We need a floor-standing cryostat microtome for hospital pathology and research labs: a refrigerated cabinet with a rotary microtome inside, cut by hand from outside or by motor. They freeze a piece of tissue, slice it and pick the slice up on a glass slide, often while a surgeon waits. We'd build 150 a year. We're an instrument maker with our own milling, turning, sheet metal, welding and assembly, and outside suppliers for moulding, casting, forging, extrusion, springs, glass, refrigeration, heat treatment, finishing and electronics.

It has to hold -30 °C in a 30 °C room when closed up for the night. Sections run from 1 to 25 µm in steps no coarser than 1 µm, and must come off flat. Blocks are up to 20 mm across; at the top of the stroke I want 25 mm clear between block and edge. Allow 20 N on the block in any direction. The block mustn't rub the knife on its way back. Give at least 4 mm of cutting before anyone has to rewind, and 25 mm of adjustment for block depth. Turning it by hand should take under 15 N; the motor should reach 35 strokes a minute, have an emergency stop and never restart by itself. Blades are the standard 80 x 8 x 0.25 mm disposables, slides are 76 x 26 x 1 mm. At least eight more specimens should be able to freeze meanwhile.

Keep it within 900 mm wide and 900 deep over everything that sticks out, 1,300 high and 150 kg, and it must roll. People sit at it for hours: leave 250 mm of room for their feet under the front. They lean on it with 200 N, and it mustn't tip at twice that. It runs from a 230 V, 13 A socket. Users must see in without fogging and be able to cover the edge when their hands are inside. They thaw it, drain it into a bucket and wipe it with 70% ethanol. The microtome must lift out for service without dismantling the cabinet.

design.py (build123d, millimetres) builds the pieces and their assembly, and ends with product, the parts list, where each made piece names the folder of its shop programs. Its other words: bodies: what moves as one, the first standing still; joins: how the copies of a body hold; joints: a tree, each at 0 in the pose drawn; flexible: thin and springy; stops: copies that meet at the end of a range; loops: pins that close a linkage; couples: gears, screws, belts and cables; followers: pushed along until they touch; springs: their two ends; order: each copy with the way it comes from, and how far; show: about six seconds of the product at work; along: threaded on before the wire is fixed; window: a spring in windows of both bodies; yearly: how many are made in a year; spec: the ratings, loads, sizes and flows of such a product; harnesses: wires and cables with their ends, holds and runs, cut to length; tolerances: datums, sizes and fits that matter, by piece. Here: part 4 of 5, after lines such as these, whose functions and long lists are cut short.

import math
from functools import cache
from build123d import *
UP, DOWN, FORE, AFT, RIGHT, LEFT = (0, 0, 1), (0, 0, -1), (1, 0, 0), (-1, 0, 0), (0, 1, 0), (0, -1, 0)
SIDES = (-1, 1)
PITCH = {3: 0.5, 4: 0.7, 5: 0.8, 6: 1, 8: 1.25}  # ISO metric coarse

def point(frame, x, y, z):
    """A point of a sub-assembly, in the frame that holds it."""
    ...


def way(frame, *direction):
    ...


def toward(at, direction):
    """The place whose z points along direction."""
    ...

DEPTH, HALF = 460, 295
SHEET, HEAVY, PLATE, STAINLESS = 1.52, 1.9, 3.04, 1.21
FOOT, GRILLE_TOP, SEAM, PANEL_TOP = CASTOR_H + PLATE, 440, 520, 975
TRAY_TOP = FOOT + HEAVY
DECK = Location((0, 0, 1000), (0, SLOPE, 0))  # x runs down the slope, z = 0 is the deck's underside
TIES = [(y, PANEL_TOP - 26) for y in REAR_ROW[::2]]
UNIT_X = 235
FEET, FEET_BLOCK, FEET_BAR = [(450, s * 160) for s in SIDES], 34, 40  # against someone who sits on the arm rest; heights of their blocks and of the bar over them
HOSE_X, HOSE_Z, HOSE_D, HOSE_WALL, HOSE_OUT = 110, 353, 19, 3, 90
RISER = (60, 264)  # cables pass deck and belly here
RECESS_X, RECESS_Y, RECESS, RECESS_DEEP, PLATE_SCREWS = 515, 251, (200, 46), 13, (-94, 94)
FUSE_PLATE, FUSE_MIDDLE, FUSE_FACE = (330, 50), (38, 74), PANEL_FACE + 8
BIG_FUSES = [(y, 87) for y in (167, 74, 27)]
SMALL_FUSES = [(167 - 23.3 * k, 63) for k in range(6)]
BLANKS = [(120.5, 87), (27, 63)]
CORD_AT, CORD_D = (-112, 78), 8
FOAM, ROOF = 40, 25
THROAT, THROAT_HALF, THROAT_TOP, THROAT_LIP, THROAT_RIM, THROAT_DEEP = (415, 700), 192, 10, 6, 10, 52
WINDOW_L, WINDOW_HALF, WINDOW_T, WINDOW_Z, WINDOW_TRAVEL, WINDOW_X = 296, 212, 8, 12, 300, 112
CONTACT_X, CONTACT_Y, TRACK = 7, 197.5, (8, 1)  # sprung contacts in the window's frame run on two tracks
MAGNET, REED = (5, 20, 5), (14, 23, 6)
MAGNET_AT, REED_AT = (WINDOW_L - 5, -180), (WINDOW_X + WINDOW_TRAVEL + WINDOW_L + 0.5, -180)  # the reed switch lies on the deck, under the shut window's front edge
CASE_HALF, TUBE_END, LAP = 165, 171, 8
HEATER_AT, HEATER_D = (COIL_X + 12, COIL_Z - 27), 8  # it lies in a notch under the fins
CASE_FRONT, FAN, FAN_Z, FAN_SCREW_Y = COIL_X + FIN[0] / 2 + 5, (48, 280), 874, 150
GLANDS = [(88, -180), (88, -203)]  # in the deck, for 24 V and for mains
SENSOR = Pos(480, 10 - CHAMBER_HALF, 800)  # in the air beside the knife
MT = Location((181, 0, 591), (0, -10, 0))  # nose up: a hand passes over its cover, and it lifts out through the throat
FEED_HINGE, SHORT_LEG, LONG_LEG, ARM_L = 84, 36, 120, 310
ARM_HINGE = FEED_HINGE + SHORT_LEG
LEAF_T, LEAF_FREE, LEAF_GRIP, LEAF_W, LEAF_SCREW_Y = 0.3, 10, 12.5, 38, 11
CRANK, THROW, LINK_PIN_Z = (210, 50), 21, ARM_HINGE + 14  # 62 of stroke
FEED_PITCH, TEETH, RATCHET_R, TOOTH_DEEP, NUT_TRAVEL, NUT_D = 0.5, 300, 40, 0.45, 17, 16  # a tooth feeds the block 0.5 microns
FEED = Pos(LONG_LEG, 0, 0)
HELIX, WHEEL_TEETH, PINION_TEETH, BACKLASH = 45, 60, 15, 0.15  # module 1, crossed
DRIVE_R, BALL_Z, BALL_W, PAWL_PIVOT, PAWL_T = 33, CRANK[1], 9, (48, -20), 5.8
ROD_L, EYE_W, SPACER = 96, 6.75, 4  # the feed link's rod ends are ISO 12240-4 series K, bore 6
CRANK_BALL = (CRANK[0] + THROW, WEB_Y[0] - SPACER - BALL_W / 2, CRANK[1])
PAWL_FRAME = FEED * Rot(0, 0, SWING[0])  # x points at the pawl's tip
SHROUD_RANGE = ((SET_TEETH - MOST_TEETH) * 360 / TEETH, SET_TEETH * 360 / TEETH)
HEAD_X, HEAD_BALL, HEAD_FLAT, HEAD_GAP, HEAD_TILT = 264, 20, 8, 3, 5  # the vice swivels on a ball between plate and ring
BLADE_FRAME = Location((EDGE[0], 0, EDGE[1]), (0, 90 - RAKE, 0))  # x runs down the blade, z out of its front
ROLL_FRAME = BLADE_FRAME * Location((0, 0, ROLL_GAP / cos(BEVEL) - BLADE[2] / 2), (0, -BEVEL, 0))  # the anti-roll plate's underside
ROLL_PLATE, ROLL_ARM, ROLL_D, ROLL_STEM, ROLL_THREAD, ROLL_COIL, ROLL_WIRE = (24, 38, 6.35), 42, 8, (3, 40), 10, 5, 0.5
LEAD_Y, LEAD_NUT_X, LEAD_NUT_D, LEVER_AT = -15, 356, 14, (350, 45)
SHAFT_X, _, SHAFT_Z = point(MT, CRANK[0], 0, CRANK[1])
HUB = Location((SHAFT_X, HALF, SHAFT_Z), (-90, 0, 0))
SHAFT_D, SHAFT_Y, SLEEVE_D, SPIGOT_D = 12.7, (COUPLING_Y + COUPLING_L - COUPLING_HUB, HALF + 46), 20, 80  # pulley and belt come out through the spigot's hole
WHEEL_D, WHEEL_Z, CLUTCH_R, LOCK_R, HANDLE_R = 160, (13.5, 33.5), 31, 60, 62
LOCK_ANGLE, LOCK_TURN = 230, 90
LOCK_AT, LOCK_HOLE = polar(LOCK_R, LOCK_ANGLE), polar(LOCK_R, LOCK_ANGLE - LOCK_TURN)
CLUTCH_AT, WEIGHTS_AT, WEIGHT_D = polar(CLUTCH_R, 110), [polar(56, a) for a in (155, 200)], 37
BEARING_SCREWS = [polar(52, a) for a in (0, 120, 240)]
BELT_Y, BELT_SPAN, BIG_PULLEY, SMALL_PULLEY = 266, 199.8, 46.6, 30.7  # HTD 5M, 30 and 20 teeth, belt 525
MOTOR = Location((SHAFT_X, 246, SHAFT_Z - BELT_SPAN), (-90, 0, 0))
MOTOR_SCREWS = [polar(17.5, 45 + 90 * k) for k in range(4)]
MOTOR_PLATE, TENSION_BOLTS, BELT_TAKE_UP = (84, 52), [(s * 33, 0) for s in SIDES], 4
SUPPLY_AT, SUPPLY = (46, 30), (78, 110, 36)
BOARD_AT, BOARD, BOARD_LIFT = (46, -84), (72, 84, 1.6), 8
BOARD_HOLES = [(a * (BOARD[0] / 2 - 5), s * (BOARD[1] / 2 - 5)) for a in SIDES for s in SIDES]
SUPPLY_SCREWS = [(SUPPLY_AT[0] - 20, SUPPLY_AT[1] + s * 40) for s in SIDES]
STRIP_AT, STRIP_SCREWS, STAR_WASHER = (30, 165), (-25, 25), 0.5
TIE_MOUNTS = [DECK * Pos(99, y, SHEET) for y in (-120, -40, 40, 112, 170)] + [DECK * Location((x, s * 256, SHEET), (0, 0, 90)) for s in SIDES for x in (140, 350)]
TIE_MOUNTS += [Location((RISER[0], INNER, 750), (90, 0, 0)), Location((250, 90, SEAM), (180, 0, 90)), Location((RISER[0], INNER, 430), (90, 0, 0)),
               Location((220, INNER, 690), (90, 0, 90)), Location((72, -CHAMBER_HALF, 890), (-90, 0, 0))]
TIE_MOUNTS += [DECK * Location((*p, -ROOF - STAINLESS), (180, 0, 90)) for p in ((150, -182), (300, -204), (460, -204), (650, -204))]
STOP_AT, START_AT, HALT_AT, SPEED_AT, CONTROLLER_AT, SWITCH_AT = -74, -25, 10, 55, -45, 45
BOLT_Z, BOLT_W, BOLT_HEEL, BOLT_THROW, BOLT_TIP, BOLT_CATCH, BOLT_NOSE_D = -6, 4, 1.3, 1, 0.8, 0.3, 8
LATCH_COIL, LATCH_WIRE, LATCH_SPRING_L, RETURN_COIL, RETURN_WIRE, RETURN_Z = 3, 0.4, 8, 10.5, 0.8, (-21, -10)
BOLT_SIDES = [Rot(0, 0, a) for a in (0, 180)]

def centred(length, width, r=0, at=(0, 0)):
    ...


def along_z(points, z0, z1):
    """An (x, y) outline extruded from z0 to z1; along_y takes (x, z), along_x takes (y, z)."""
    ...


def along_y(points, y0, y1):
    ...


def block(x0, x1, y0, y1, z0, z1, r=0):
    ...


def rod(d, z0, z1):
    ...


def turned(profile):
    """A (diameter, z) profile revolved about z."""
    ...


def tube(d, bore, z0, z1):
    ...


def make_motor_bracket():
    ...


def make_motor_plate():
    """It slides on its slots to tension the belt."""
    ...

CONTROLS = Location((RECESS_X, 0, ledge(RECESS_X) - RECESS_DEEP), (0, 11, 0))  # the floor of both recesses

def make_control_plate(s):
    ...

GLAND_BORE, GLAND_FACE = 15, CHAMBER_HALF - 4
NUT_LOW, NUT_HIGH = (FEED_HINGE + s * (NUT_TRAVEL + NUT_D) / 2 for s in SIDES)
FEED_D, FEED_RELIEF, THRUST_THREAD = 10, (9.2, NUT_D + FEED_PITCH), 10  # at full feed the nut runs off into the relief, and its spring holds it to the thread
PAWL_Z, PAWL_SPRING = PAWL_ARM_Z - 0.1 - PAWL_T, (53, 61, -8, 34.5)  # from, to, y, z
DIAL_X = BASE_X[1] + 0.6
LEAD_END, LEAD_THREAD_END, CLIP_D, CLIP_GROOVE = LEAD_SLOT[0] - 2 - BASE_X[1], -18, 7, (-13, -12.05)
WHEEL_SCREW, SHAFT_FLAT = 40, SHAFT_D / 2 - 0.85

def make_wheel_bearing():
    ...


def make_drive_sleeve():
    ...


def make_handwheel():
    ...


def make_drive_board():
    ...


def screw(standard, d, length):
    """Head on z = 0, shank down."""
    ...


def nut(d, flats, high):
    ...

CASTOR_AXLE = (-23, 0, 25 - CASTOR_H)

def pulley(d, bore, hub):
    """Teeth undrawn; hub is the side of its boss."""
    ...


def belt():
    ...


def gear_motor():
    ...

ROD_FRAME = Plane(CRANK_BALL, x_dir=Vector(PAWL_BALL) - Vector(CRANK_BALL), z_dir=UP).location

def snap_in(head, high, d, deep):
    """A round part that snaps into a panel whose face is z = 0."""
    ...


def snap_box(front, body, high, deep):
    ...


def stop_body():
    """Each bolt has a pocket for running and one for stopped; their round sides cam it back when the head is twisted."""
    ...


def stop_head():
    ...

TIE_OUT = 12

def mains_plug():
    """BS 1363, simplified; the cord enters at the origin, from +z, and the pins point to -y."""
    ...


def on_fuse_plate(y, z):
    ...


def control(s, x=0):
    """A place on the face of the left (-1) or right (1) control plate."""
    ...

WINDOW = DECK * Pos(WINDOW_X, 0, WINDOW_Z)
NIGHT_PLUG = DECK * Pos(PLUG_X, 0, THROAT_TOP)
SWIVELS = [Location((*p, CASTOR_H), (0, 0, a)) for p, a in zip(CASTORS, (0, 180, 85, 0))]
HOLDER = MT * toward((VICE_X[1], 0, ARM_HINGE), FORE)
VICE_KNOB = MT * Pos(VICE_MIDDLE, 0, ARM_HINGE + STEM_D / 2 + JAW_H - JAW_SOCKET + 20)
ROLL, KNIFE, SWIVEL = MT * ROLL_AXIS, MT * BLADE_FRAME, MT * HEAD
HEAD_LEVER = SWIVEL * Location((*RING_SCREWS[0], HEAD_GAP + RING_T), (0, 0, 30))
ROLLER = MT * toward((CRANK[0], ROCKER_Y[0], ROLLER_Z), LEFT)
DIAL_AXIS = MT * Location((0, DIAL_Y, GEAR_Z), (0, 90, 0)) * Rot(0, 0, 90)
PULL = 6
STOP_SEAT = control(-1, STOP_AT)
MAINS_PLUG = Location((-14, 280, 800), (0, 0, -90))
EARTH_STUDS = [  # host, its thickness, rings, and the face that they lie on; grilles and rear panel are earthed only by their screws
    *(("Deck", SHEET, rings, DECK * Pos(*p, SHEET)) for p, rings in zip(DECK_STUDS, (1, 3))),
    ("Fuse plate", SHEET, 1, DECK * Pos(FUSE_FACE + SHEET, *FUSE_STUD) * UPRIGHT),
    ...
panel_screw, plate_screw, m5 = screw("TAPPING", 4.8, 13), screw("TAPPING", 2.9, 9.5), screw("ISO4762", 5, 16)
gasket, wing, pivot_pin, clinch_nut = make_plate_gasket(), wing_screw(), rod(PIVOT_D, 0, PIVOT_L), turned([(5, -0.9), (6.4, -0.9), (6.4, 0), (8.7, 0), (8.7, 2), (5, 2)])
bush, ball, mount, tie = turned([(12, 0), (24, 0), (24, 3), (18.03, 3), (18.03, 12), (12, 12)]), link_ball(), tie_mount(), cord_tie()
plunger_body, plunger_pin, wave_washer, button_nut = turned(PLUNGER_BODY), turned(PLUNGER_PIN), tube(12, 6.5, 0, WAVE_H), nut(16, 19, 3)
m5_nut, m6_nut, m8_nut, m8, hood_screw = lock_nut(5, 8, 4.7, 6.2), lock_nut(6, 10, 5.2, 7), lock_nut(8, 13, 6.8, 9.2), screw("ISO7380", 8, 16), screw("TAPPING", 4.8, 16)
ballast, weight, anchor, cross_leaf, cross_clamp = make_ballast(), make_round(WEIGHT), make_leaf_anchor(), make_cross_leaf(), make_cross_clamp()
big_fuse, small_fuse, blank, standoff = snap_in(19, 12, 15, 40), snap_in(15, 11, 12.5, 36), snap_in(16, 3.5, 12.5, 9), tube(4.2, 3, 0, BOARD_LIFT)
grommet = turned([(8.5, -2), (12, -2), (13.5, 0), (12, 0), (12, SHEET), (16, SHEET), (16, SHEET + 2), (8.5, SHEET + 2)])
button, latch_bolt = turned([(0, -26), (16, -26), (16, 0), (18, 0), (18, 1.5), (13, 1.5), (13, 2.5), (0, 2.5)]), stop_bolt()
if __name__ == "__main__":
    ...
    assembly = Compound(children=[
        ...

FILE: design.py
        toward((SHAFT_X, GLAND_FACE - 2.5, SHAFT_Z), RIGHT) * tube(28, 12.3, 0, 3),  # Shaft seal-1
        toward((SHAFT_X, GLAND_FACE - 2.5, SHAFT_Z), LEFT) * tube(28, SHAFT_D, 0, 11),  # Shaft collar-1
        HUB * make_wheel_bearing(),  # Wheel bearing-1
        *[HUB * Pos(*p, 6) * screw("ISO4762", 5, 12) for p in BEARING_SCREWS],  # Bearing screw
        *[HUB * toward((*p, -SHEET), DOWN) * clinch_nut for p in BEARING_SCREWS],  # Bearing nut
        HUB * Pos(*LOCK_HOLE) * turned([(0, -14), (10, -14), (10, 0), (8, 0), (8, 4), (4.05, 4), (4.05, -3), (0, -3)]),  # Lock switch-1
        HUB * Pos(*LOCK_HOLE) * rod(4, -1, 9),  # Lock switch button-1
        HUB * make_drive_sleeve(),  # Drive sleeve-1
        HUB * make_handwheel(),  # Handwheel-1
        *[HUB * Pos(*p, WHEEL_Z[0]) * weight for p in WEIGHTS_AT],  # Counterweight
        HUB * toward((0, -SHAFT_FLAT - 8, WHEEL_SCREW), LEFT) * screw("ISO4026", 5, 8),  # Wheel screw, thread lock-1
        HUB * Pos(HANDLE_R, 0, WHEEL_Z[1]) * turned([(0, -14), (8, -14), (8, 0), (16, 0), (16, 6), (23, 50, 40), (20, 72, 6), (0, 72)]),  # Handle-1
        *[HUB * Pos(*p, WHEEL_Z[1]) * plunger_body for p in (CLUTCH_AT, LOCK_AT)],  # Plunger body
        *[HUB * Pos(*p, WHEEL_Z[1] + out) * plunger_pin for p, out in ((CLUTCH_AT, 0), (LOCK_AT, PULL))],  # Plunger pin
        HUB * Pos(0, 0, BELT_Y - HALF) * pulley(BIG_PULLEY, SLEEVE_D - 0.1, 1),  # Wheel pulley-1
        HUB * Pos(0, 0, BELT_Y - HALF) * belt(),  # Belt-1
        MOTOR * Pos(0, 0, BELT_Y - MOTOR.position.Y) * pulley(SMALL_PULLEY, 8, -1),  # Motor pulley-1
        MOTOR * make_motor_bracket(),  # Motor bracket-1
        MOTOR * make_motor_plate(),  # Motor plate-1
        *[MOTOR * Pos(*p, PLATE) * m5 for p in TENSION_BOLTS],  # Tension screw
        *[MOTOR * toward((*p, -PLATE), DOWN) * m5_nut for p in TENSION_BOLTS],  # Tension nut
        MOTOR * gear_motor(),  # Gear motor-1
        MOTOR * rod(8, -20, 22),  # Motor shaft-1
        *[MOTOR * Pos(*p, PLATE) * screw("ISO7380", 4, 10) for p in MOTOR_SCREWS],  # Motor screw, thread lock
        DECK * Pos(*SUPPLY_AT, SHEET) * (along_z(centred(*SUPPLY[:2], 2), 0, SUPPLY[2]) - [Pos(-20, s * 40) * rod(3, 0, 6) for s in SIDES]),  # Power supply-1
        *[DECK * toward((*p, 0), DOWN) * screw("ISO7380", 3, 6) for p in SUPPLY_SCREWS],  # Supply screw
        *[DECK * Pos(*BOARD_AT) * Pos(*p) * standoff for p in BOARD_HOLES],  # Board standoff
        DECK * Pos(*BOARD_AT, BOARD_LIFT) * make_drive_board(),  # Drive board-1
        *[DECK * Pos(*BOARD_AT, BOARD_LIFT + BOARD[2]) * Pos(*p) * screw("ISO7380", 3, 6) for p in BOARD_HOLES],  # Board screw
        DECK * Pos(*STRIP_AT, SHEET) * (along_z(centred(18, 64, 1), 0, 14) - [Pos(0, y) * rod(3.2, 0, 14) for y in STRIP_SCREWS]),  # Terminal strip-1
        *[DECK * Pos(*STRIP_AT, SHEET + 14) * Pos(0, y) * screw("TAPPING", 2.9, 19) for y in STRIP_SCREWS],  # Strip screw
        *[p * mount for p in TIE_MOUNTS[:13]],  # Tie mount
        *[p * mount for p in TIE_MOUNTS[13:]],  # Tie bridge
        MAINS_PLUG * mains_plug(),  # Mains plug-1
        *[p * Pos(0, 0, -t) * rod(4, 0, 15) for _, t, _, p in EARTH_STUDS],  # Earth stud
        *[p * tube(8, 4.3, 0, STAR_WASHER) for *_, p in EARTH_STUDS],  # Earth washer
        *[p * Pos(0, 0, STAR_WASHER + rings) * nut(4, 7, 3.2) for *_, rings, p in EARTH_STUDS],  # Earth nut
        *[p * grommet for p in (*(DECK * Pos(*k) for k in (*GLANDS, RISER)), Pos(*RISER, SEAM))],  # Cable grommet
        SENSOR * rod(6, -36, 0),  # Sensor-1
        SENSOR * (tube(7.2, 6, -10, -2) + [block(-0.6, 0.6, -10, -3.2, -10, -2), block(-8, 8, -10, -9.4, -10, -2)]),  # Sensor clip-1
        DECK * block(THROAT[1], THROAT[1] + 18, -150, 150, -ROOF - STAINLESS - 8, -ROOF - STAINLESS, 3),  # Chamber lamp-1
        *[on_fuse_plate(*p) * big_fuse for p in BIG_FUSES],  # Main fuse holder
        *[on_fuse_plate(*p) * small_fuse for p in SMALL_FUSES],  # Branch fuse holder
        *[on_fuse_plate(*p) * blank for p in BLANKS],  # Blanking plug
        on_fuse_plate(*CORD_AT) * (snap_in(18, 7, 15, 10) - rod(CORD_D, -10, 7)),  # Strain relief-1
        control(-1) * Pos(0, 0, -SHEET) * make_control_plate(-1),  # Motor control plate-1
        control(1) * Pos(0, 0, -SHEET) * make_control_plate(1),  # Cooling control plate-1
        *[DECK * CONTROLS * Pos(0, s * RECESS_Y) * gasket for s in SIDES],  # Plate gasket
        *[control(s, x) * plate_screw for s in SIDES for x in PLATE_SCREWS],  # Control plate screw
        STOP_SEAT * stop_body(),  # Emergency stop-1
        STOP_SEAT * stop_head(),  # Stop head-1
        *[STOP_SEAT * side * latch_bolt for side in BOLT_SIDES],  # Stop latch bolt
        STOP_SEAT * toward((-LATCH_SPRING_L / 2, 0, BOLT_Z), FORE) * tube(LATCH_COIL, LATCH_COIL - 2 * LATCH_WIRE, 0, LATCH_SPRING_L),  # Stop latch spring-1
        STOP_SEAT * Pos(0, 0, RETURN_Z[0]) * tube(RETURN_COIL, RETURN_COIL - 2 * RETURN_WIRE, 0, RETURN_Z[1] - RETURN_Z[0]),  # Stop return spring-1
        *[control(-1, x) * button for x in (START_AT, HALT_AT)],  # Push button
        *[control(-1, x) * Pos(0, 0, -SHEET - 3) * button_nut for x in (STOP_AT, START_AT, HALT_AT)],  # Button nut
        control(-1, SPEED_AT) * turned([(0, -12), (16, -12), (16, -SHEET), (7, -SHEET), (7, 4), (4.05, 4), (4.05, -4), (0, -4)]),  # Speed pot-1
        control(-1, SPEED_AT) * nut(7, 10, 2),  # Pot nut-1
        control(-1, SPEED_AT) * turned([(0, -4), (4, -4), (4, 4.5), (13, 4.5), (13, 0.8), (24, 0.8), (22, 10, 2), (0, 10)]),  # Speed knob-1
        control(1, CONTROLLER_AT) * snap_box((76, 34), (70.8, 28.8), 5, 50),  # Controller-1
        control(1, CONTROLLER_AT) * block(-28, 12, -9, 9, 5, 5.4),  # Controller display-1
        control(1, SWITCH_AT) * (snap_box((32, 25), (30, 22), 2, 20) + along_y([(-12, 2), (12, 2), (12, 7), (0, 4), (-12, 3)], -9, 9)),  # Mains switch-1
    ])


def made(material, finish, *names, **more):
    return {n: {"folder": n.lower().replace(" ", "_").replace("-", "_"), "material": material, "finish": finish, **more} for n in names}


def bought(name, finish, *names, **more):
    return {n: {"bought": name, "finish": finish, **more} for n in names}


def copies(name, first, last=None):
    """Copies first to last, or all of so many."""
    return [f"{name}-{k}" for k in (range(first, last + 1) if last else range(1, first + 1))]


def one(*names):
    return [n if n[-1].isdigit() or n[0] == "@" else n + "-1" for n in names]


def thread(male, d, pitch, a, b, **more):
    return {"male": male, "d": d, "pitch": pitch, **more, "from": a if isinstance(a, tuple) else (0, 0, a), "to": b if isinstance(b, tuple) else (0, 0, b)}


def joined(how, host, *others):
    return [[*one(n, host), how] for n in others]


def joint(name, kind, on, frame, span=None, **more):
    """It moves the body of its own name, about or along the z of frame."""
    return {"name": name, "type": kind, "on": on, "moves": name, "at": point(frame, 0, 0, 0), "axis": way(frame, *UP), **({"range": span} if span else {}), **more}


def put(names, source=None, travel=None, **more):
    return {"put": one(*([names] if isinstance(names, str) else names)), **({"from": source, "travel": travel} if source else {}), **more}


def group(name, *steps):
    return {"group": name, "steps": list(steps)}


def tilted(step):
    """A step or group whose ways are given in the microtome's frame."""
    turn = {"steps": lambda steps: [tilted(s) for s in steps], "from": lambda w: way(MT, *w), "path": lambda path: [way(MT, *w) for w in path]}
    return {k: turn[k](v) if k in turn else v for k, v in step.items()}


CREAM, BEIGE, STEEL, BLACK = "#dedbd2 paint", "#d9d4c8 plastic", "stainless steel", "black plastic"
CASTOR, BRAKED = "swivel castor 70 high, polyurethane wheel 50 x 20, holes 48 x 48, 80 kg", "braked swivel castor 70 high, polyurethane wheel 50 x 20, holes 48 x 48, 80 kg"
UNIT, BALL_LINK = "refrigeration condensing unit R290, 230 V 205 W, 90 W of cooling at -42 C, with fan, drier and upturned tails", f"double ball-joint link, bore 6, {ROD_L} centres"
PLUNGER, GEAR_MOTOR = "index plunger M12x1.5, pin 6, travel 6, with rest position", "geared DC motor 42 x 117, 24 V 45 W, 60 rpm, 5 N m, EMC suppressed"
STOP, POT = "emergency stop button for a 16.2 hole, 30 mm head, twist release, 1 NC, 20 N", "potentiometer 16 mm, 50k linear, with knob"
CONTROLLER = "refrigeration controller 76 x 34, 230 V 3 W, compressor, defrost and volt-free fan relays, IP65 front with its seal"
TRACK_ROLLER, LOCK_SWITCH = "stud track roller 13 x 9, M5, stainless, thread lock patch", "miniature plunger switch, M8x1 bush, 1 NC, 1 A, travel 2, 2 N"
CONTACT_TRACK = "self-adhesive contact track 8 x 1, nickel on an insulating back, with lead"
WINDOW_SWITCH = "sealed reed switch 23 x 14 x 6, 1 NO, 24 V 0.5 A, with lead and bar magnet 20 x 5 x 5, closes within 15 mm"
NORMAL, DOWNHILL, UPHILL = way(DECK, *UP), way(DECK, *FORE), way(DECK, *AFT)
UNDER, PANEL_UP, PANEL_DOWN = way(DECK, *DOWN), way(control(1), *UP), way(control(1), *DOWN)
BLADE_OUT, STEM_UP, STEM_DOWN = way(BLADE_FRAME, *UP), way(ROLL_FRAME, *AFT), way(ROLL_FRAME, *FORE)
CASTOR_UNITS = [[f"{kind} {part}-{k}" for part in ("plate", "fork", "wheel")] for kind in ("Castor", "Braked castor") for k in (1, 2)]
FEED_TURNS = NUT_TRAVEL / FEED_PITCH


def across(x, z):
    return MT * toward((x, 0, z), RIGHT)


def end(on, by, frame, at, out, row=RIGHT, **more):
    return {"on": one(on)[0], "by": by, "at": point(frame, *at), "out": way(frame, *out), "row": way(frame, *row), **more}


def tied(k, high=4):
    """The bundle on tie mount k, its middle so high over the bridge."""
    return {"tie": f"Tie mount-{k}" if k <= 13 else f"Tie bridge-{k - 13}", "at": point(TIE_MOUNTS[k - 1], 0, 0, 4.5 + high), "along": way(TIE_MOUNTS[k - 1], *RIGHT)}


def deck(*points):
    return [point(DECK, *p) for p in points]


def bundle(*via, cover="ties"):
    return {"via": via, "cover": cover}


def wires(size, amps, *lines):
    """Each line is net, from, to and colour."""
    return [[*line.split()[:3], f"{size} {line.split()[3]}", amps] for line in lines]


def main_fuse(k, dz=0):
    return end(f"Main fuse holder-{k}", "spade 4.8", DECK, (FUSE_FACE + 40, BIG_FUSES[k - 1][0], BIG_FUSES[k - 1][1] + dz), FORE, UP, pitch=8)


def earth_ring(k, out=FORE, dz=0):
    return end(f"Earth stud-{k}", "ring M4", EARTH_STUDS[k - 1][-1], (0, 0, STAR_WASHER + dz), out, UP)


def earthed(k):
    face = EARTH_STUDS[k - 1][-1]
    return [put(f"Earth {part}-{k}", way(face, *source), 16) for part, source in (("stud", DOWN), ("washer", UP), ("nut", UP))]


def crossed(k):
    """The clamps and screws at one end of a pair of cross leaves."""
    return copies("Cross clamp", k, k + 1) + copies("Cross screw", k, k + 1)


def act(name, moved, start, stop, grip, at, by, curve):
    return {"act": name, "joint": moved, "from": start, "to": stop, "grip": one(grip)[0], "at": at, "by": by, "curve": curve, "source": "worked"}


WORLD = Location()
MAINS_CORD = {
    "name": "Mains cord", "after": "Mains plug-1",
    "ends": {"plug": end("Mains plug", "mould", MAINS_PLUG, (0, 0, 0), UP),
             "jacket": {"by": "strip", "at": point(DECK, FUSE_FACE + 30, *CORD_AT), "along": DOWNHILL},
             "live": main_fuse(3, 4), "neutral": main_fuse(2, 4), "earth": earth_ring(1)},
    "holds": {"relief": {"by": "Strain relief-1", "at": point(DECK, FUSE_FACE, *CORD_AT), "along": DOWNHILL},
              **{f"tie {k}": {"by": f"Cord tie-{k}", "at": (2 - SHEET - TIE_OUT, *p), "along": RIGHT} for k, p in enumerate(TIES, 1)}},
    "runs": [["plug", 180, (-13, 280, 920), "tie 3", 750, (-14, 195, 880), (-14, 122, 640), (-14, 49, 880), "tie 2", 665, (-16, -49, 880), (-26, -150, 700), (-30, -250, 850), (-22, -290, 915), "tie 1",
              245, (-26, -190, 965), (-45, -130, 1040), "relief", 30, "jacket"],
             ["jacket", 180, *deck((60, -70, 100)), "live"], ["jacket", 235, *deck((70, -70, 104), (72, 40, 108)), "neutral"], ["jacket", 245, *deck((95, -130, 95), (92, -175, 55)), "earth"]],
    "cables": [{"kind": "3x1.5 mains cord", "d": CORD_D, "from": "plug", "to": "jacket", "cores": [[net, str(k), str(k), colour, 3] for k, (net, colour) in enumerate((("L", "brown"), ("N", "blue"), ("PE", "green-yellow")), 1)]}],
    "wires": wires("1.5 mm2", 3, "L jacket.1 live.1 brown", "N jacket.2 neutral.1 blue", "PE jacket.3 earth.1 green-yellow"),
}
BRANCHES = {"t1": {"interlock": 58, "drive": 75, "track1": 85}, "t2": {"board": 50, "fuses": 150}, "t3": {"live": 115, "neutral": 120, "f5": 105, "f6": 100},
            "t4": {"supply": 75, "f2": 105, "f3": 100, "f4": 100}, "t5": {"f0": 115, "f1": 95, "block": 65, "earth": 100, "track2": 45},
            "t9": {"panel": 240}, "t12": {"upper": 145, "lower": 80}, "t10": {"t13": 195}, "t13": {"lock": 165},
            "t15": {"fan": 80, "t16": 158}, "t16": {"t17": 163}, "t17": {"probe": 75, "t18": 195}, "t18": {"lamp": 90}}
LOOM = {
    "name": "Main loom", "after": "@top panel",

    "ends": {"live": main_fuse(3, -4), "neutral": main_fuse(2, -4), "f0": main_fuse(1),
             **{f"f{k}": end(f"Branch fuse holder-{k}", "spade 4.8", DECK, (FUSE_FACE + 36, *p), FORE, UP, pitch=7) for k, p in enumerate(SMALL_FUSES, 1)},
             "block": end("Terminal strip", "ferrule", DECK, (STRIP_AT[0] + 9, STRIP_AT[1], 9), FORE, pitch=7),
             "earth": earth_ring(2), "bond": earth_ring(2, (1, 1, 0), 1), "plates": earth_ring(2, RIGHT, 2),
             **{name: earth_ring(k) for k, name in enumerate(("fuses", "panel", "upper", "lower", "liner"), 3)},
             "fan": end("Chamber fan", "ferrule", WORLD, (CASE_FRONT + FAN[0] / 2, -FAN[1] / 2, FAN_Z), LEFT, FORE, pitch=4, fitted_in_place=True),
             "supply": end("Power supply", "ferrule", DECK, (SUPPLY_AT[0], SUPPLY_AT[1] + SUPPLY[1] / 2, 18), RIGHT, FORE, pitch=8),
             "board": {"board": "Drive board-1", "ref": "J1"}, "drive": {"board": "Drive board-1", "ref": "J2"}, "interlock": {"board": "Drive board-1", "ref": "J4"},
             "lock": end("Lock switch", "lead", HUB, (*LOCK_HOLE, -14), DOWN, FORE, pitch=3),
             "switch": end("Mains switch", "spade 6.3", control(1, SWITCH_AT), (0, 0, -20), DOWN, FORE, pitch=7.5),
             "control": end("Controller", "ferrule", control(1, CONTROLLER_AT), (0, 0, -50), DOWN, FORE, pitch=5),
             "unit": end("Condensing unit", "ferrule", WORLD, (UNIT_X - 138, 31, TRAY_TOP + 138), RIGHT, UP, pitch=6, fitted_in_place=True),
             "motor": end("Gear motor", "solder", MOTOR, (0, 0, -117), DOWN, FORE, pitch=16, fitted_in_place=True),
             "heater": end("Defrost heater", "lead", WORLD, (HEATER_AT[0], -CASE_HALF - 5, HEATER_AT[1]), LEFT, FORE, pitch=2.5),
             "lamp": end("Chamber lamp", "ferrule", DECK, (THROAT[1] + 9, -150, -ROOF - STAINLESS - 5), LEFT, FORE, pitch=4, fitted_in_place=True),
             **{f"track{k}": end(f"Contact track-{k}", "lead", DECK, (WINDOW_X + 2, s * (CONTACT_Y - TRACK[0] / 2), SHEET + TRACK[1]), (0, -s, 0), FORE) for k, s in enumerate(SIDES, 1)},
             "probe": end("Sensor", "lead", SENSOR, (0, 0, 0), UP, FORE, pitch=2)},
    "holds": {f"t{k}": tied(k, high) for k, high in ((1, 5), (2, 5.5), (3, 6), (4, 7), (5, 7.5), (8, 5.5), (9, 5.5), (10, 4.3), (11, 2.2), (12, 4), (13, 1.5), (14, 3.6), (15, 2.5), (16, 2), (17, 2), (18, 1.5))},
    "runs": [bundle("t1", 85, "t2", 85, "t3", 75, "t4", 60, "t5", 135, *deck((88, 205, 12), (94, 243, 12)), "t8", 215, "t9"),
             bundle("t9", 148, *deck((430, 251, 12)), "control"), bundle("t9", 245, *deck((420, 274, 9), (520, 270, 14)), "switch"),
             *[[hold, length, name] for hold, ends in BRANCHES.items() for name, length in ends.items()],
             ["t5", 125, *deck((70, 240, 8)), "bond"], ["t5", 165, *deck((80, 225, 26), (44, 262, 24)), "plates"],
             bundle("t5", 375, *deck((76, 230, 30), (*RISER, 14), (*RISER, -20)), "t10", 335, (*RISER, SEAM + 30), (*RISER, SEAM - 20), "t12"),
             bundle("t12", 380, (56, 240, 330), (60, 110, 225), "unit", cover="sleeve"),
             bundle("t12", 355, (110, 262, 400), (170, 130, 490), "t11", 170, (350, 80, 490), "motor", cover="sleeve"),
             bundle("t1", 195, *deck((100, -158, 24), (*GLANDS[0], 14), (*GLANDS[0], -34)), "t15"),
             bundle("t1", 235, *deck((102, -160, 40), (94, -195, 44), (*GLANDS[1], 14), (*GLANDS[1], -34)), "t14", cover="sleeve"),
             bundle("t14", 175, (68, -207, 800), (84, -204, 764), "heater", cover="sleeve"), ["t14", 100, (97, -203, 852), "liner"]],
    "wires": [*wires("1 mm2", 3, "L1 live.1 switch.1 brown", "N1 neutral.1 switch.2 blue", "L2 switch.3 block.1 brown", "N2 switch.4 block.3 blue"),
              *wires("1 mm2", 1.6, "L2 block.2 f0.1 brown", "COOL f0.2 control.3 brown", "RUN control.4 unit.1 black", "N2 block.4 unit.2 blue", "PE earth.1 unit.3 green-yellow"),
              *wires("1 mm2", 0, *(f"PE {a}.1 {b}.1 green-yellow" for a, b in (("earth", "upper"), ("upper", "lower"), ("plates", "fuses"), ("plates", "panel")))),
              *wires("1 mm2", 1.2, "L2 f0.1 f1.1 brown", "L2 f1.1 f2.1 brown", "L2 f2.1 f3.1 brown"),
              *wires("0.5 mm2", 0.1, "CONTROL f1.2 control.1 brown", "N2 block.5 control.2 blue"),
              *wires("0.5 mm2", 0.7, "DEFROST f2.2 control.5 brown", "SUPPLY f3.2 supply.1 brown", "N2 block.7 supply.2 blue", "PE bond.1 supply.3 green-yellow"),
              *wires("0.5 mm2 silicone", 0.7, "HEAT control.6 heater.1 black", "N2 block.6 heater.2 blue", "PE bond.1 heater.3 green-yellow", "PE bond.1 liner.1 green-yellow"),
              *wires("0.5 mm2", 2, "24V supply.5 f4.1 red", "+24V f4.2 board.1 red", "GND supply.4 board.2 black", "MOTOR+ drive.1 motor.1 red", "MOTOR- drive.3 motor.2 black"),
              *wires("AWG24", 1.8, "24V f4.1 f5.1 red"), *wires("AWG24", 1.5, "24V f5.1 f6.1 red", "DEMIST f6.2 track1.1 red", "GND supply.6 track2.1 black"),
              *wires("AWG24 silicone", 0.2, "LAMP f5.2 lamp.1 red", "GND supply.6 lamp.2 black", "LAMP f5.2 control.8 red", "FAN control.9 fan.1 orange", "GND supply.4 fan.2 black"),
              *wires("AWG24 silicone", 0.01, "PROBE probe.1 control.10 white", "PROBE0 probe.2 control.11 white"),
              *wires("AWG24", 0.05, "+24V interlock.1 lock.1 red", "UNLOCKED interlock.2 lock.2 orange")],
}
PANEL_LEADS = {
    "name": "Drive controls", "after": "@top panel",
    "ends": {"board": {"board": "Drive board-1", "ref": "J3"},
             "window": end("Window switch", "lead", DECK, (REED_AT[0] + REED[0] / 2, REED_AT[1], SHEET + REED[2] / 2), FORE, pitch=2),
             **{name: end(on, "solder", control(-1, x), (0, 0, -deep), DOWN, pitch=4) for name, on, x, deep in (
                 ("emergency", "Emergency stop", STOP_AT, 28), ("start", "Push button-1", START_AT, 26), ("halt", "Push button-2", HALT_AT, 26), ("speed", "Speed pot", SPEED_AT, 12))}},
    "holds": {"t6": tied(6, 2.6), "t7": tied(7, 2.6)},
    "runs": [bundle("board", 215, *deck((60, -165, 36), (76, -236, 10)), "t6", 215, "t7"), ["t7", 146, "emergency"], ["t7", 182, "start"], ["t7", 203, "halt"], ["t7", 262, "speed"],
             bundle("t7", 465, *deck((700, -250, 7), (734, -232, 6), (738, -203, 6)), "window", cover="sleeve")],
    "wires": wires("AWG24", 0.05, "UNLOCKED board.1 window.1 red", "CLOSED window.2 emergency.1 red", "SAFE board.2 emergency.2 orange", "SAFE board.3 halt.1 orange", "READY board.4 halt.2 yellow", "READY board.5 start.1 yellow",
                   "COIL board.6 start.2 green", "POT_A board.7 speed.1 grey", "POT_W board.8 speed.2 white", "POT_B board.9 speed.3 violet", "COIL board.10 start.3 green", "GND board.11 start.4 black"),
}

product = {
    "name": "Floor-standing cryostat microtome",
    "yearly": 150,
    "pieces": {
        **made("steel DC01", CREAM, "Base tray", "Castor pad", "Lower side left", "Lower side right", "Rear grille", "Front grille", "Stand-off", "Upper side left",
               "Upper side right", "Belly", "Rear panel", "Fuse plate", "Motor bracket", "Motor plate", "Motor control plate", "Cooling control plate"),
        **made("mild steel S235", "black paint", "Ballast"),
        **made("mild steel S235", CREAM, "Foot block", "Foot bar"),
        **made("stainless steel 304", STEEL, "Deck", "Roof liner", "Liner", "Liner end left", "Liner end right", "Bearer", "Side shelf", "Freezer shelf", "Coil case",
               "Drain stub", "Leaf clamp", "Cross clamp", "Feed pointer", "Blade guard"),
        **made("cast polyurethane", BEIGE, "Hood", "Top panel", "Window frame", "Night plug", "Frost cover", "Debris tray", "Microtome cover", "Trough"),
        **made("rubber", "black rubber", "Plate gasket"),
        **made("cast polyurethane", "#9a9ea8 plastic", "Throat"),
        **made("foam", "#e3d9a8 foam", "Insulation", "Roof foam", "Plug core"),  # rigid polyurethane
        **made("PVC", "white plastic", "Window rail"),
        **made("phenolic laminate", "brown plastic", "Shaft gland"),
        **made("soda-lime glass", "clear", "Pane"),
        **made("PC", "clear", "Anti-roll plate"),
        **made("acetal (POM)", BLACK, "Drain plug", "Wheel bearing"),
        **made("copper", "copper", "Coil tube", "Freezer loop", "Hairpin", "Return bend", "Suction line", "Capillary"),
        **made("aluminium 3003-H14", "aluminium", "Fin pack"),
        **made("aluminium 6061-T6", CREAM, "Microtome base", "Carriage", "Head plate", "Head ring"),
        **made("aluminium 6061-T6", "aluminium", "Pedestal", "Hinge post", "Rocker", "Hinge segment", "Leaf anchor", "Top arm", "Pawl arm", "Shroud wheel", "Freezer plate", "Object holder", "Drip tray", "Downpipe"),
        **made("aluminium 6061-T6", "black anodised aluminium", "Vice", "Jaw", "Thickness dial", "Handwheel"),
        **made("brass C360", "brass", "Reducer", "Screw post", "Link", "Pinion", "Drive sleeve", "Counterweight"),
        **made("brass C360", "brass", "Feed nut", threads=[thread(False, 10, FEED_PITCH, (0, -NUT_D / 2, 0), (0, NUT_D / 2, 0))]),
        **made("brass C360", "brass", "Lead nut", threads=[thread(False, 8, PITCH[8], (-LEAD_NUT_D / 2, 0, 0), (LEAD_NUT_D / 2, 0, 0), hand="left")]),
        **made("stainless steel 303", STEEL, "Crankshaft", "Rewind spindle", "Dial rod", "Drive shaft", "Anti-roll rod", "Blade holder"),
        **made("stainless steel 303", STEEL, "Feed screw", threads=[thread(True, FEED_D, FEED_PITCH, NUT_LOW + FEED_RELIEF[1], NUT_HIGH)]),
        **made("stainless steel 303", STEEL, "Lead screw", threads=[thread(True, 8, PITCH[8], LEAD_END, LEAD_THREAD_END, hand="left")]),
        **made("stainless steel 304", STEEL, "Anti-roll stem", threads=[thread(True, 3, PITCH[3], ROLL_STEM[1] - ROLL_THREAD, ROLL_STEM[1])]),
        **made("stainless steel 420", STEEL, "Ratchet wheel", "Pawl", "Clamp plate"),
        **made("beryllium copper", "copper", "Hinge leaf", "Cross leaf", flexible=True),  # mill-hardened strip
        **made("stainless steel 304", STEEL, "Feed spring", "Pawl spring", "Rocker spring", "Anti-roll spring"),
        **made("FR4", "green", "Drive board"),
        **bought("TAPPING 4.8x13", "zinc steel", "Panel screw", "Belly screw", "Deck screw", "Top panel screw"),
        **bought("TAPPING 4.8x16", "zinc steel", "Hood screw"),
        **{name: {"bought": size, "finish": STEEL} for name, size in {
            "Castor screw": "ISO7380 M6x16", "Castor nut": "ISO7040 M6", "Drip tray screw": "ISO7380 M4x10", "Throat screw": "TAPPING 2.9x9.5", "Fan screw": "TAPPING 2.9x6.5",
            "Fuse plate screw": "TAPPING 2.9x9.5", "Control plate screw": "TAPPING 2.9x9.5", "Rail screw": "TAPPING 4.8x32", "Unit screw": "ISO7380 M8x16", "Unit nut": "ISO7040 M8",
            "Mounting screw": "ISO4762 M6x25", "Base screw": "ISO4762 M5x16", "Leaf screw": "ISO4762 M4x12", "Thrust washer": "ISO7089 M6", "Thrust screw, thread lock": "ISO7380 M6x10",
            "Anchor screw": "ISO7380 M4x25", "Cross screw": "ISO7380 M4x10", "Pawl spring screw, thread lock": "ISO4026 M4x5", "Ball screw, thread lock": "ISO4762 M6x20", "Pinion screw, thread lock": "ISO4026 M4x5", "Dial screw, thread lock": "ISO4026 M4x10",
            "Cover screw": "ISO7380 M4x12", "End screw": "ISO4762 M4x8", "Head screw": "ISO4762 M4x12", "Head stud, thread lock": "ISO4026 M6x16", "Ring screw, thread lock": "ISO4762 M5x20", "E-clip": "DIN6799 7",
            "Rocker screw": "ISO4762 M5x25", "Rocker stop screw, thread lock": "ISO4026 M5x25", "Rocker spring screw, thread lock": "ISO4762 M4x40",
            "Anti-roll nut": "DIN466 M3", "Bearing screw": "ISO4762 M5x12", "Bearing nut": "CLINCH M5", "Wheel screw, thread lock": "ISO4026 M5x8", "Motor screw, thread lock": "ISO7380 M4x10",
            "Supply screw": "ISO7380 M3x6", "Board standoff": "STANDOFF M3x8", "Board screw": "ISO7380 M3x6", "Strip screw": "TAPPING 2.9x19", "Earth stud": "STUD M4x15",
            "Earth nut": "ISO4032 M4", "Tension screw": "ISO4762 M5x16", "Tension nut": "ISO7040 M5"}.items()},
        **bought(CASTOR, "zinc steel", "Castor plate", "Castor fork"),
        **bought(CASTOR, "#3a3a3a rubber", "Castor wheel", grams=45),
        **bought(BRAKED, "zinc steel", "Braked castor plate", "Braked castor fork"),
        **bought(BRAKED, "#3a3a3a rubber", "Braked castor wheel", grams=45),
        **bought("levelling foot M10 x 40, base 40", "zinc steel", "Levelling foot", threads=[thread(True, 10, 1.5, 12, 52)]),
        **bought(UNIT, "black steel", "Condensing unit", grams=13000),
        **bought(UNIT, "copper", "Suction tail", "Liquid tail", material="copper", grams=150),
        **bought("clear silicone hose 13 x 19", "clear", "Drain hose", material="silicone", tube=HOSE_D),
        **bought("ear hose clip 21", STEEL, "Hose clip"),
        **bought("open grommet, bore 20, groove 25 x 1.5", "black rubber", "Hose grommet", material="rubber"),
        **bought("open cable grommet, bore 8.5, groove 12 x 1.5", "black rubber", "Cable grommet", material="rubber"),
        **bought("self-adhesive woven pile strip 8 x 2, for sliding windows", "black felt", "Pile strip", material="felt"),
        **{name: {"bought": f"wave spring washer {size}", "finish": STEEL, "material": "stainless spring steel 301", "flexible": True, "grams": 0.1} for name, size in {
            "Wave washer": "6.5 x 12 x 0.15, for 6.35 mm shaft, 20 N", "Anti-roll wave washer": "8.2 x 14 x 0.15, for 8 mm shaft, 20 N", "Guard wave washer": "4.2 x 9 x 0.15, for 4 mm shaft, 20 N"}.items()},
        **bought("closed-cell pipe lagging 10 x 6, slit, self-sealing", "black foam", "Lagging", material="foam", flexible=True),
        **bought("double-sided acrylic foam glazing tape 7 x 1, in four lengths", "grey foam", "Glazing tape", material="foam"),
        **bought("toothed lock washer M4, DIN 6798 A, 4.3 x 8 x 0.5", "zinc steel", "Earth washer"),
        **bought("self-adhesive woven pile strip 7 x 2.6, in four lengths", "black felt", "Window seal", material="felt"),
        **bought("greased felt sealing washer 12.3 x 28 x 3", "white felt", "Shaft seal", material="felt"),
        **bought("slit clamp collar 12.7 x 28 x 11, with its screw", STEEL, "Shaft collar"),
        **bought("push-on retaining clip for an 8 mm rod", STEEL, "Heater clip"),
        **bought("push-on retaining clip for a 4 mm rod", STEEL, "Guard clip"),
        **bought("weld-on spring clip for a 6 mm probe", STEEL, "Sensor clip", material="stainless steel 304"),
        **bought("weld-on cable tie mount 13 x 19", STEEL, "Tie bridge", material="stainless steel 304"),
        **bought("cross-flow fan 280 x 48, 24 V 4 W, brushless, with guard, for -40 C", "aluminium", "Chamber fan", grams=420),
        **bought("hardened dowel pin ISO 8734, 4 x 28, martensitic stainless", STEEL, "Shroud stop"),
        **bought("beaded cord tie, push mount", BLACK, "Cord tie", material="PA6"),
        **bought("defrost heater rod 8 x 340, 230 V 150 W, with thermostat and thermal fuse", STEEL, "Defrost heater", grams=80),
        **bought("sintered bush, flanged, 12 x 18 x 12", "bronze", "Crank bush", material="sintered bronze"),
        **bought("hardened dowel pin ISO 8734, 6 x 36, martensitic stainless", STEEL, "Crank pin"),
        **bought("hardened dowel pin ISO 8734, 10 x 36, martensitic stainless", STEEL, "Pivot pin"),
        **bought("slit clamp collar 6 x 16 x 8, with its screw", STEEL, "Crank collar"),
        **bought(TRACK_ROLLER, STEEL, "Roller stud", threads=[thread(True, 5, PITCH[5], 0, -12)]),
        **bought(TRACK_ROLLER, STEEL, "Roller"),
        **bought("stainless ball DIN 319 C, 20, M6", STEEL, "Head ball", threads=[thread(False, 6, PITCH[6], HEAD_FLAT - 9, HEAD_FLAT)]),
        **bought("shoulder screw 6 x 8, M5, thread lock patch", STEEL, "Arm pin", threads=[thread(True, 5, PITCH[5], 0, -9.5)]),
        **bought("shoulder screw 5 x 6, M4, thread lock patch", STEEL, "Pawl pin", threads=[thread(True, 4, PITCH[4], 0, -5)]),
        **bought("spacer ring 6.2 x 9 x 4", STEEL, "Ball spacer"),
        **bought(BALL_LINK, STEEL, "Feed link", "Link ball"),
        **bought("collet-clamp crank knob 36 x 15 for a 6.35 shaft", BLACK, "Rewind knob", "Carriage knob", grams=16),
        **bought("collet-clamp knob 18 x 9 for a 4 shaft", BLACK, "Guard knob", grams=4),
        **bought("collet-clamp knob 18 x 20 for a 6.35 shaft", BLACK, "Anti-roll knob", grams=6),
        **bought("star knob 25, M5x20 stud", BLACK, "Vice knob", grams=9, threads=[thread(True, 5, PITCH[5], 0, -20)]),
        **bought("star knob 20 with long boss, M5x10 stud", BLACK, "Blade knob", grams=8, threads=[thread(True, 5, PITCH[5], 0, -10)]),
        **bought("clamping lever M6 x 40 with brass tip, lever 45 mm", "black paint", "Carriage lever", grams=30, threads=[thread(True, 6, PITCH[6], 0, -40)]),
        **bought("clamping lever M5 x 20, lever 36 mm", BLACK, "Head lever", grams=14, threads=[thread(True, 5, PITCH[5], 0, -20)]),
        **bought("wing screw DIN 316 M5 x 12, stainless", "blackened steel", "Wing screw", threads=[thread(True, 5, PITCH[5], 0, -12)]),
        **bought(LOCK_SWITCH, BLACK, "Lock switch", grams=4, threads=[thread(True, 8, 1, 0, 4)]),
        **bought(LOCK_SWITCH, STEEL, "Lock switch button", grams=1),
        **bought(WINDOW_SWITCH, BLACK, "Window switch", grams=4),
        **bought(WINDOW_SWITCH, "nickel", "Window magnet", grams=4),
        **bought("disposable microtome blade, low profile, 80 x 8 x 0.25", STEEL, "Blade", material="stainless steel 420"),
        **bought("jaw coupling 14, 30 x 35, clamp hubs, bores 12 and 12.7, 12.5 N m", "aluminium", "Coupling", grams=48),  # hubs and spider as one
        **bought("revolving handle 23 x 72, M8, thread lock patch", BLACK, "Handle", grams=55, threads=[thread(True, 8, PITCH[8], 0, -14)]),
        **bought(PLUNGER, STEEL, "Plunger body", grams=16, threads=[thread(True, 12, 1.5, -1, -20)]),
        **bought(PLUNGER, BLACK, "Plunger pin", grams=16),
        **bought("timing pulley HTD 5M, 30 teeth, 9 mm belt, clamp hub, bore 20", "aluminium", "Wheel pulley", grams=70),
        **bought("timing pulley HTD 5M, 20 teeth, 9 mm belt, clamp hub, bore 8", "aluminium", "Motor pulley", grams=35),
        **bought("timing belt HTD 5M, 9 wide, 525 long", "black rubber", "Belt", material="rubber", flexible=True),
        **bought(GEAR_MOTOR, "zinc steel", "Gear motor", grams=690, threads=[thread(False, 4, PITCH[4], (*p, 0), (*p, -8)) for p in MOTOR_SCREWS]),
        **bought(GEAR_MOTOR, "steel", "Motor shaft", grams=12),
        **bought("switch-mode supply unit 230 V to 24 V, 100 W, 4.2 A, 110 x 78 x 36, covered terminals", "aluminium", "Power supply", grams=250, threads=[thread(False, 3, PITCH[3], (-20, s * 40, 0), (-20, s * 40, 6)) for s in SIDES]),
        **bought("distribution block 4 mm2, two ways live and six neutral", "white plastic", "Terminal strip", grams=25),
        **bought("self-adhesive cable tie mount 13 x 19", "white plastic", "Tie mount", material="PA6"),
        **bought("moulded 13 A mains plug, fused, on its cord", BLACK, "Mains plug", grams=60),
        **bought("NTC temperature probe 6 x 36", STEEL, "Sensor", grams=6),
        **bought("LED light bar 300 x 18, 24 V 4 W, sealed push-in terminals", "white, lit", "Chamber lamp", grams=50),
        **bought("transparent self-adhesive heating film 240 x 384, 24 V 35 W, self-limiting, hard-coated, with foil tails", "clear", "Window heater", grams=26),
        **bought("spring-loaded sliding contact 5 x 19, flanged, 3 A, 1 N", "brass", "Window contact", material="brass C360"),
        **bought(CONTACT_TRACK, "nickel", "Contact track", grams=8),
        **bought(CONTACT_TRACK, BLACK, "Track back", material="PA6"),
        **bought("snap-in panel fuse holder 15 mm, with fuse 6.3 x 32, 10 A", BLACK, "Main fuse holder", material="PA6", grams=14),
        **bought("snap-in panel fuse holder 12.5 mm, with fuse 5 x 20, 2 A", BLACK, "Branch fuse holder", material="PA6", grams=8),
        **bought("hole plug 12.7", BLACK, "Blanking plug", material="PA6"),
        **bought("strain relief bush for an 8 mm cord, 15.2 hole", BLACK, "Strain relief", material="PA6"),
        **bought(STOP, BLACK, "Emergency stop", grams=16, threads=[thread(True, 16, 1, 0, -12)]),
        **bought(STOP, "#d0202a plastic", "Stop head", grams=8),
        **bought(STOP, "white plastic", "Stop latch bolt", material="acetal (POM)", grams=0.1),
        **bought("compression spring 0.4 x 3 x 10.2, 1.27 N/mm, 2.8 to 5.3 N, comes fitted in the stop button", STEEL, "Stop latch spring", material="stainless spring steel 301", grams=0.1),
        **bought("compression spring 0.8 x 10.5 x 15, 1 N/mm, 4 to 8 N, comes fitted in the stop button", STEEL, "Stop return spring", material="stainless spring steel 301", grams=0.7),
        **bought("panel push button 16 mm, momentary, 1 NO + 1 NC, 3 A, 24 V ring light, IP65", STEEL, "Push button", grams=14, threads=[thread(True, 16, 1, 0, -12)]),
        **bought("panel nut M16x1", "zinc steel", "Button nut", threads=[thread(False, 16, 1, 0, 3)]),
        **bought(POT, "zinc steel", "Speed pot", grams=7, threads=[thread(True, 7, 0.75, -SHEET, 4)]),
        **bought(POT, BLACK, "Speed knob", grams=5),
        **bought("panel nut M7x0.75", "zinc steel", "Pot nut", threads=[thread(False, 7, 0.75, 0, 2)]),
        **bought(CONTROLLER, BLACK, "Controller", material="ABS", grams=130),
        **bought(CONTROLLER, "red, lit", "Controller display", grams=1),
        **bought("sealed rocker switch IP65, two poles, 230 V 16 A, cut-out 30.2 x 22.2", BLACK, "Mains switch", material="PA6", grams=14),
    },
    "bodies": {
        "frame": ["Base tray-1"],
        **{f"foot {k}": [f"Levelling foot-{k}"] for k in (1, 2)},
        **{f"{body} {k}": [unit[n]] for k, unit in enumerate(CASTOR_UNITS, 1) for n, body in ((1, "swivel"), (2, "castor"))},
        "window": one("Window frame", "Window magnet", "Pane", "Glazing tape", "Window heater", *copies("Window contact", 2), "Window seal"),
        "plug": one("Night plug", "Plug core"),
        "wheel": one("Handwheel", *copies("Counterweight", 2), "Shaft collar", "Shaft seal", "Wheel screw, thread lock", *copies("Plunger body", 2), "Drive shaft", "Coupling", "Crankshaft", "Crank pin", "Crank collar", "Ball spacer", "Link ball-1",
                     "Handle", "Drive sleeve", "Wheel pulley"),  # the handle's grip revolves; sleeve and pulley turn with the wheel only while the clutch pin is in
        "clutch": ["Plunger pin-1"], "lock": ["Plunger pin-2"], "interlock": ["Lock switch button-1"],
        "motor": one("Motor shaft", "Motor pulley"),
        "link": ["Link-1"], "feed link": ["Feed link-1"], "nut": ["Feed nut-1"], "pawl": ["Pawl-1"], "shroud": ["Shroud wheel-1"],
        "roller": ["Roller-1"],
        "segment": one("Hinge segment", "Feed pointer", *copies("Leaf clamp", 2), *copies("Leaf screw", 4), "Hinge leaf-2", *copies("Cross leaf", 3, 4), *crossed(3), *crossed(7)),
        "arm": one("Top arm", "Arm pin", "Leaf anchor-2", *copies("Anchor screw", 3, 4), *crossed(5), "Head plate", *copies("Head screw", 2), "Head ring", *copies("Ring screw, thread lock", 2)),
        "head": one("Vice", "Head ball", "Head stud, thread lock", "Jaw"), "head lever": ["Head lever-1"],  # the jaw slides in the vice
        "vice": ["Vice knob-1"], "holder": ["Object holder-1"], "blade": ["Blade-1"],
        "feed": one("Feed screw", "Ratchet wheel", "Thrust washer", "Thrust screw, thread lock", "Rewind spindle", "Rewind knob"),
        "pawl arm": one("Pawl arm", "Pawl pin", "Pawl spring screw, thread lock", "Link ball-2", "Ball spacer-2", "Ball screw, thread lock"),
        "dial": one("Thickness dial", "Dial screw, thread lock", "Dial rod", "Pinion", "Pinion screw, thread lock"),
        "approach": one("Lead screw", "E-clip-1", "Carriage knob"),
        "carriage": one("Carriage", "Lead nut"), "knife clamp 1": ["Wing screw-1"], "knife clamp 2": ["Wing screw-2"],
        "knife": one("Blade holder", *copies("Pivot pin", 2), "Clamp plate", *copies("Wave washer", 2, 3), "Anti-roll wave washer", "Guard wave washer"),  # the plate rises when its knobs are undone
        "lever": ["Carriage lever-1"], "blade clamp 1": ["Blade knob-1"], "blade clamp 2": ["Blade knob-2"],
        "anti-roll": one("Anti-roll rod", "E-clip-2", "Anti-roll knob"), "height": one("Anti-roll stem", "Anti-roll plate"), "adjuster": ["Anti-roll nut-1"],
        "guard": one("Blade guard", "Guard clip", "Guard knob"),
        "stop": ["Stop head-1"], "stop latch 1": ["Stop latch bolt-1"], "stop latch 2": ["Stop latch bolt-2"], "speed": ["Speed knob-1"],
    },
    "joins": [
        *joined("weld", "Base tray", *copies("Castor pad", 4), "Lower side left", "Lower side right"),  # plug and spot welds
        *joined("weld", "Base tray", *copies("Foot block", 2), "Foot bar"), *joined("weld", "Foot bar", "Lower side left", "Lower side right"),
        *joined("weld", "Belly", "Upper side left", "Upper side right", "Motor bracket"),  # stitched inside
        *joined("weld", "Liner", "Liner end left", "Liner end right", "Drain stub", "Coil case"),  # TIG
        *joined("weld", "Liner end left", *copies("Bearer", 4), "Freezer shelf", "Tie bridge-1", "Sensor clip"),
        *joined("weld", "Liner end right", *copies("Bearer", 4), "Side shelf"),
        *joined("weld", "Roof liner", *copies("Tie bridge", 2, 5)), *joined("weld", "Drip tray", "Downpipe"),
        *joined("glue", "Insulation", "Liner", "Liner end left", "Liner end right", "Belly", "Shaft gland"),  # the roof only lies on it, and lifts off with the deck
        *[[f"Tie mount-{k}", host, "glue"] for k, host in enumerate(one("Upper side right", "Belly", "Lower side right", "Upper side right"), 10)],
        *joined("glue", "Roof foam", "Deck", "Roof liner"),
        *joined("glue", "Deck", "Throat", "Window switch", *copies("Track back", 2), *copies("Tie mount", 9)), *[[f"Track back-{k}", f"Contact track-{k}", "glue"] for k in (1, 2)],
        *joined("glue", "Window frame", "Window magnet", "Glazing tape", "Window seal", *copies("Window contact", 2)), *joined("glue", "Pane", "Glazing tape", "Window heater"),
        *[[*one(a, b), "glue"] for a, b in (("Chamber lamp", "Roof liner"), ("Shaft seal", "Shaft collar"), ("Plug core", "Night plug"), ("Pile strip-1", "Window rail-1"), ("Pile strip-2", "Window rail-2"),
                                            ("Freezer plate", "Freezer shelf"), ("Feed pointer", "Hinge segment"), ("Anti-roll stem", "Anti-roll plate"))],
        *joined("press", "Fin pack", "Hairpin", *copies("Coil tube", 2)),  # the tubes slide in and are then expanded
        *joined("solder", "Freezer loop", *copies("Coil tube", 2), "Freezer shelf"),  # all the refrigerant's joints are torch brazed
        *joined("solder", "Coil tube-1", "Reducer"), *joined("solder", "Coil tube-2", "Return bend"),
        *joined("solder", "Hairpin", "Return bend", "Suction line"),
        *joined("solder", "Capillary", "Reducer", "Liquid tail"),
        *joined("solder", "Suction line", "Suction tail"), *joined("glue", "Suction tail", "Lagging"),
        *joined("clamp", "Drain hose", "Hose clip"), *joined("press", "Drain hose", "Drain stub"),
        *joined("press", "Microtome base", "Screw post", "Shroud stop"),
        *joined("press", "Pedestal", *copies("Crank bush", 2)),
        *joined("press", "Crankshaft", "Crank pin"), *joined("press", "Blade holder", *copies("Pivot pin", 2)), *joined("press", "Upper side right", *copies("Bearing nut", 3)),
        *joined("press", "Feed screw", "Ratchet wheel", "Rewind spindle"),
        *joined("press", "Handwheel", *copies("Counterweight", 2)),
        *joined("press", "Deck", *copies("Board standoff", 4)),
        *[[*one(f"Earth stud-{k}", host), "press"] for k, (host, *_) in enumerate(EARTH_STUDS, 1)],
        *joined("clamp", "Defrost heater", *copies("Heater clip", 2)), *joined("clamp", "Drive shaft", "Shaft collar"),
        *joined("clamp", "Coupling", "Crankshaft", "Drive shaft"), *joined("clamp", "Crank pin", "Crank collar"),
        *joined("clamp", "Blade guard", "Guard clip", "Guard knob"), *joined("clamp", "Sensor", "Sensor clip"),
        *[[*one(a, b), "clamp"] for a, b in (("Rewind knob", "Rewind spindle"), ("Carriage knob", "Lead screw"), ("Anti-roll knob", "Anti-roll rod"), ("Wheel pulley", "Drive sleeve"), ("Motor pulley", "Motor shaft"))],
        *joined("snap", "Fuse plate", *copies("Main fuse holder", 3), *copies("Branch fuse holder", 6), *copies("Blanking plug", 2), "Strain relief"),
        *joined("snap", "Cooling control plate", "Controller", "Mains switch"),
        *joined("snap", "Rear panel", *copies("Cord tie", 3)),
        *joined("rests", "Freezer shelf", "Frost cover"), *joined("rests", "Freezer plate", *copies("Object holder", 2, 9)), *joined("rests", "Liner", "Drain plug"),
        *joined("rests", "Bearer-3", "Debris tray"), *joined("rests", "Bearer-4", "Debris tray"), *joined("rests", "Base tray", "Trough"),
    ],
    "joints": [
        *[joint(f"swivel {k}", "hinge", "frame", p) for k, p in enumerate(SWIVELS, 1)],
        *[joint(f"castor {k}", "hinge", f"swivel {k}", p * toward(CASTOR_AXLE, RIGHT)) for k, p in enumerate(SWIVELS, 1)],
        joint("plug", "slide", "frame", NIGHT_PLUG, (0, 260), loose=True),
        *[joint(f"foot {k}", "screw", "frame", Pos(*p), (0, 12 * 360), pitch=1.5, holds_by=[f"Levelling foot-{k}", f"Foot block-{k}"]) for k, p in enumerate(FEET, 1)],
        joint("window", "slide", "frame", WINDOW * Rot(0, 90, 0), (0, WINDOW_TRAVEL), holds_by=one("Pile strip", "Window frame")),
        joint("wheel", "hinge", "frame", HUB, holds_by="hand"),  # balanced; the lock's pin holds it at the top of the stroke
        joint("clutch", "slide", "wheel", HUB * Pos(*CLUTCH_AT), (0, PULL), holds_by=one("Plunger pin-1", "Plunger body-1")),
        joint("lock", "slide", "wheel", HUB * Pos(*LOCK_AT), (-PULL, 0), after={"wheel": -LOCK_TURN}, holds_by=one("Plunger pin-2", "Plunger body-2")),
        joint("interlock", "slide", "frame", HUB * Pos(*LOCK_HOLE), (-2, 0)),
        joint("motor", "hinge", "frame", MOTOR),
        joint("link", "hinge", "wheel", across(CRANK_BALL[0], CRANK[1])),
        joint("roller", "hinge", "frame", ROLLER),
        joint("segment", "hinge", "frame", across(-LEAF_T / 2, FEED_HINGE), (-4.1, 4.1), flexes="Hinge leaf-1"),
        joint("arm", "hinge", "segment", across(-LEAF_T / 2, ARM_HINGE), (-10.6, 9.1), flexes="Hinge leaf-2"),
        joint("feed", "hinge", "frame", MT * FEED, (-180 * FEED_TURNS, 180 * FEED_TURNS - 360), after={"guard": 90}),
        joint("nut", "slide", "frame", MT * FEED * Pos(0, 0, FEED_HINGE)),
        joint("pawl arm", "hinge", "frame", MT * FEED),
        joint("feed link", "ball", "pawl arm", MT * ROD_FRAME * Location((ROD_L, 0, 0), (0, -90, 0))),
        joint("pawl", "hinge", "pawl arm", MT * PAWL_FRAME * Pos(*PAWL_PIVOT, PAWL_Z), (-2, 4)),
        joint("dial", "hinge", "frame", DIAL_AXIS * Pos(0, 0, DIAL_X), [a * WHEEL_TEETH / PINION_TEETH for a in SHROUD_RANGE], holds_by=one("Wave washer-1", "Thickness dial")),
        joint("shroud", "hinge", "frame", MT * FEED),
        joint("head lever", "screw", "arm", HEAD_LEVER, (0, 60), pitch=PITCH[5], holds_by=one("Head lever", "Head ring")),
        joint("head", "ball", "arm", SWIVEL, {k: (-HEAD_TILT, HEAD_TILT) for k in ("tilt", "lean", "turn")}, after={"head lever": 60, "wheel": -LOCK_TURN}, holds_by=one("Head ring", "Head ball")),
        joint("vice", "screw", "head", VICE_KNOB, (0, 360), pitch=PITCH[5], holds_by=one("Vice knob", "Jaw")),
        joint("holder", "slide", "head", HOLDER, (0, 20), after={"vice": 360, "wheel": -LOCK_TURN}, comes_out=True, holds_by=one("Jaw", "Object holder")),
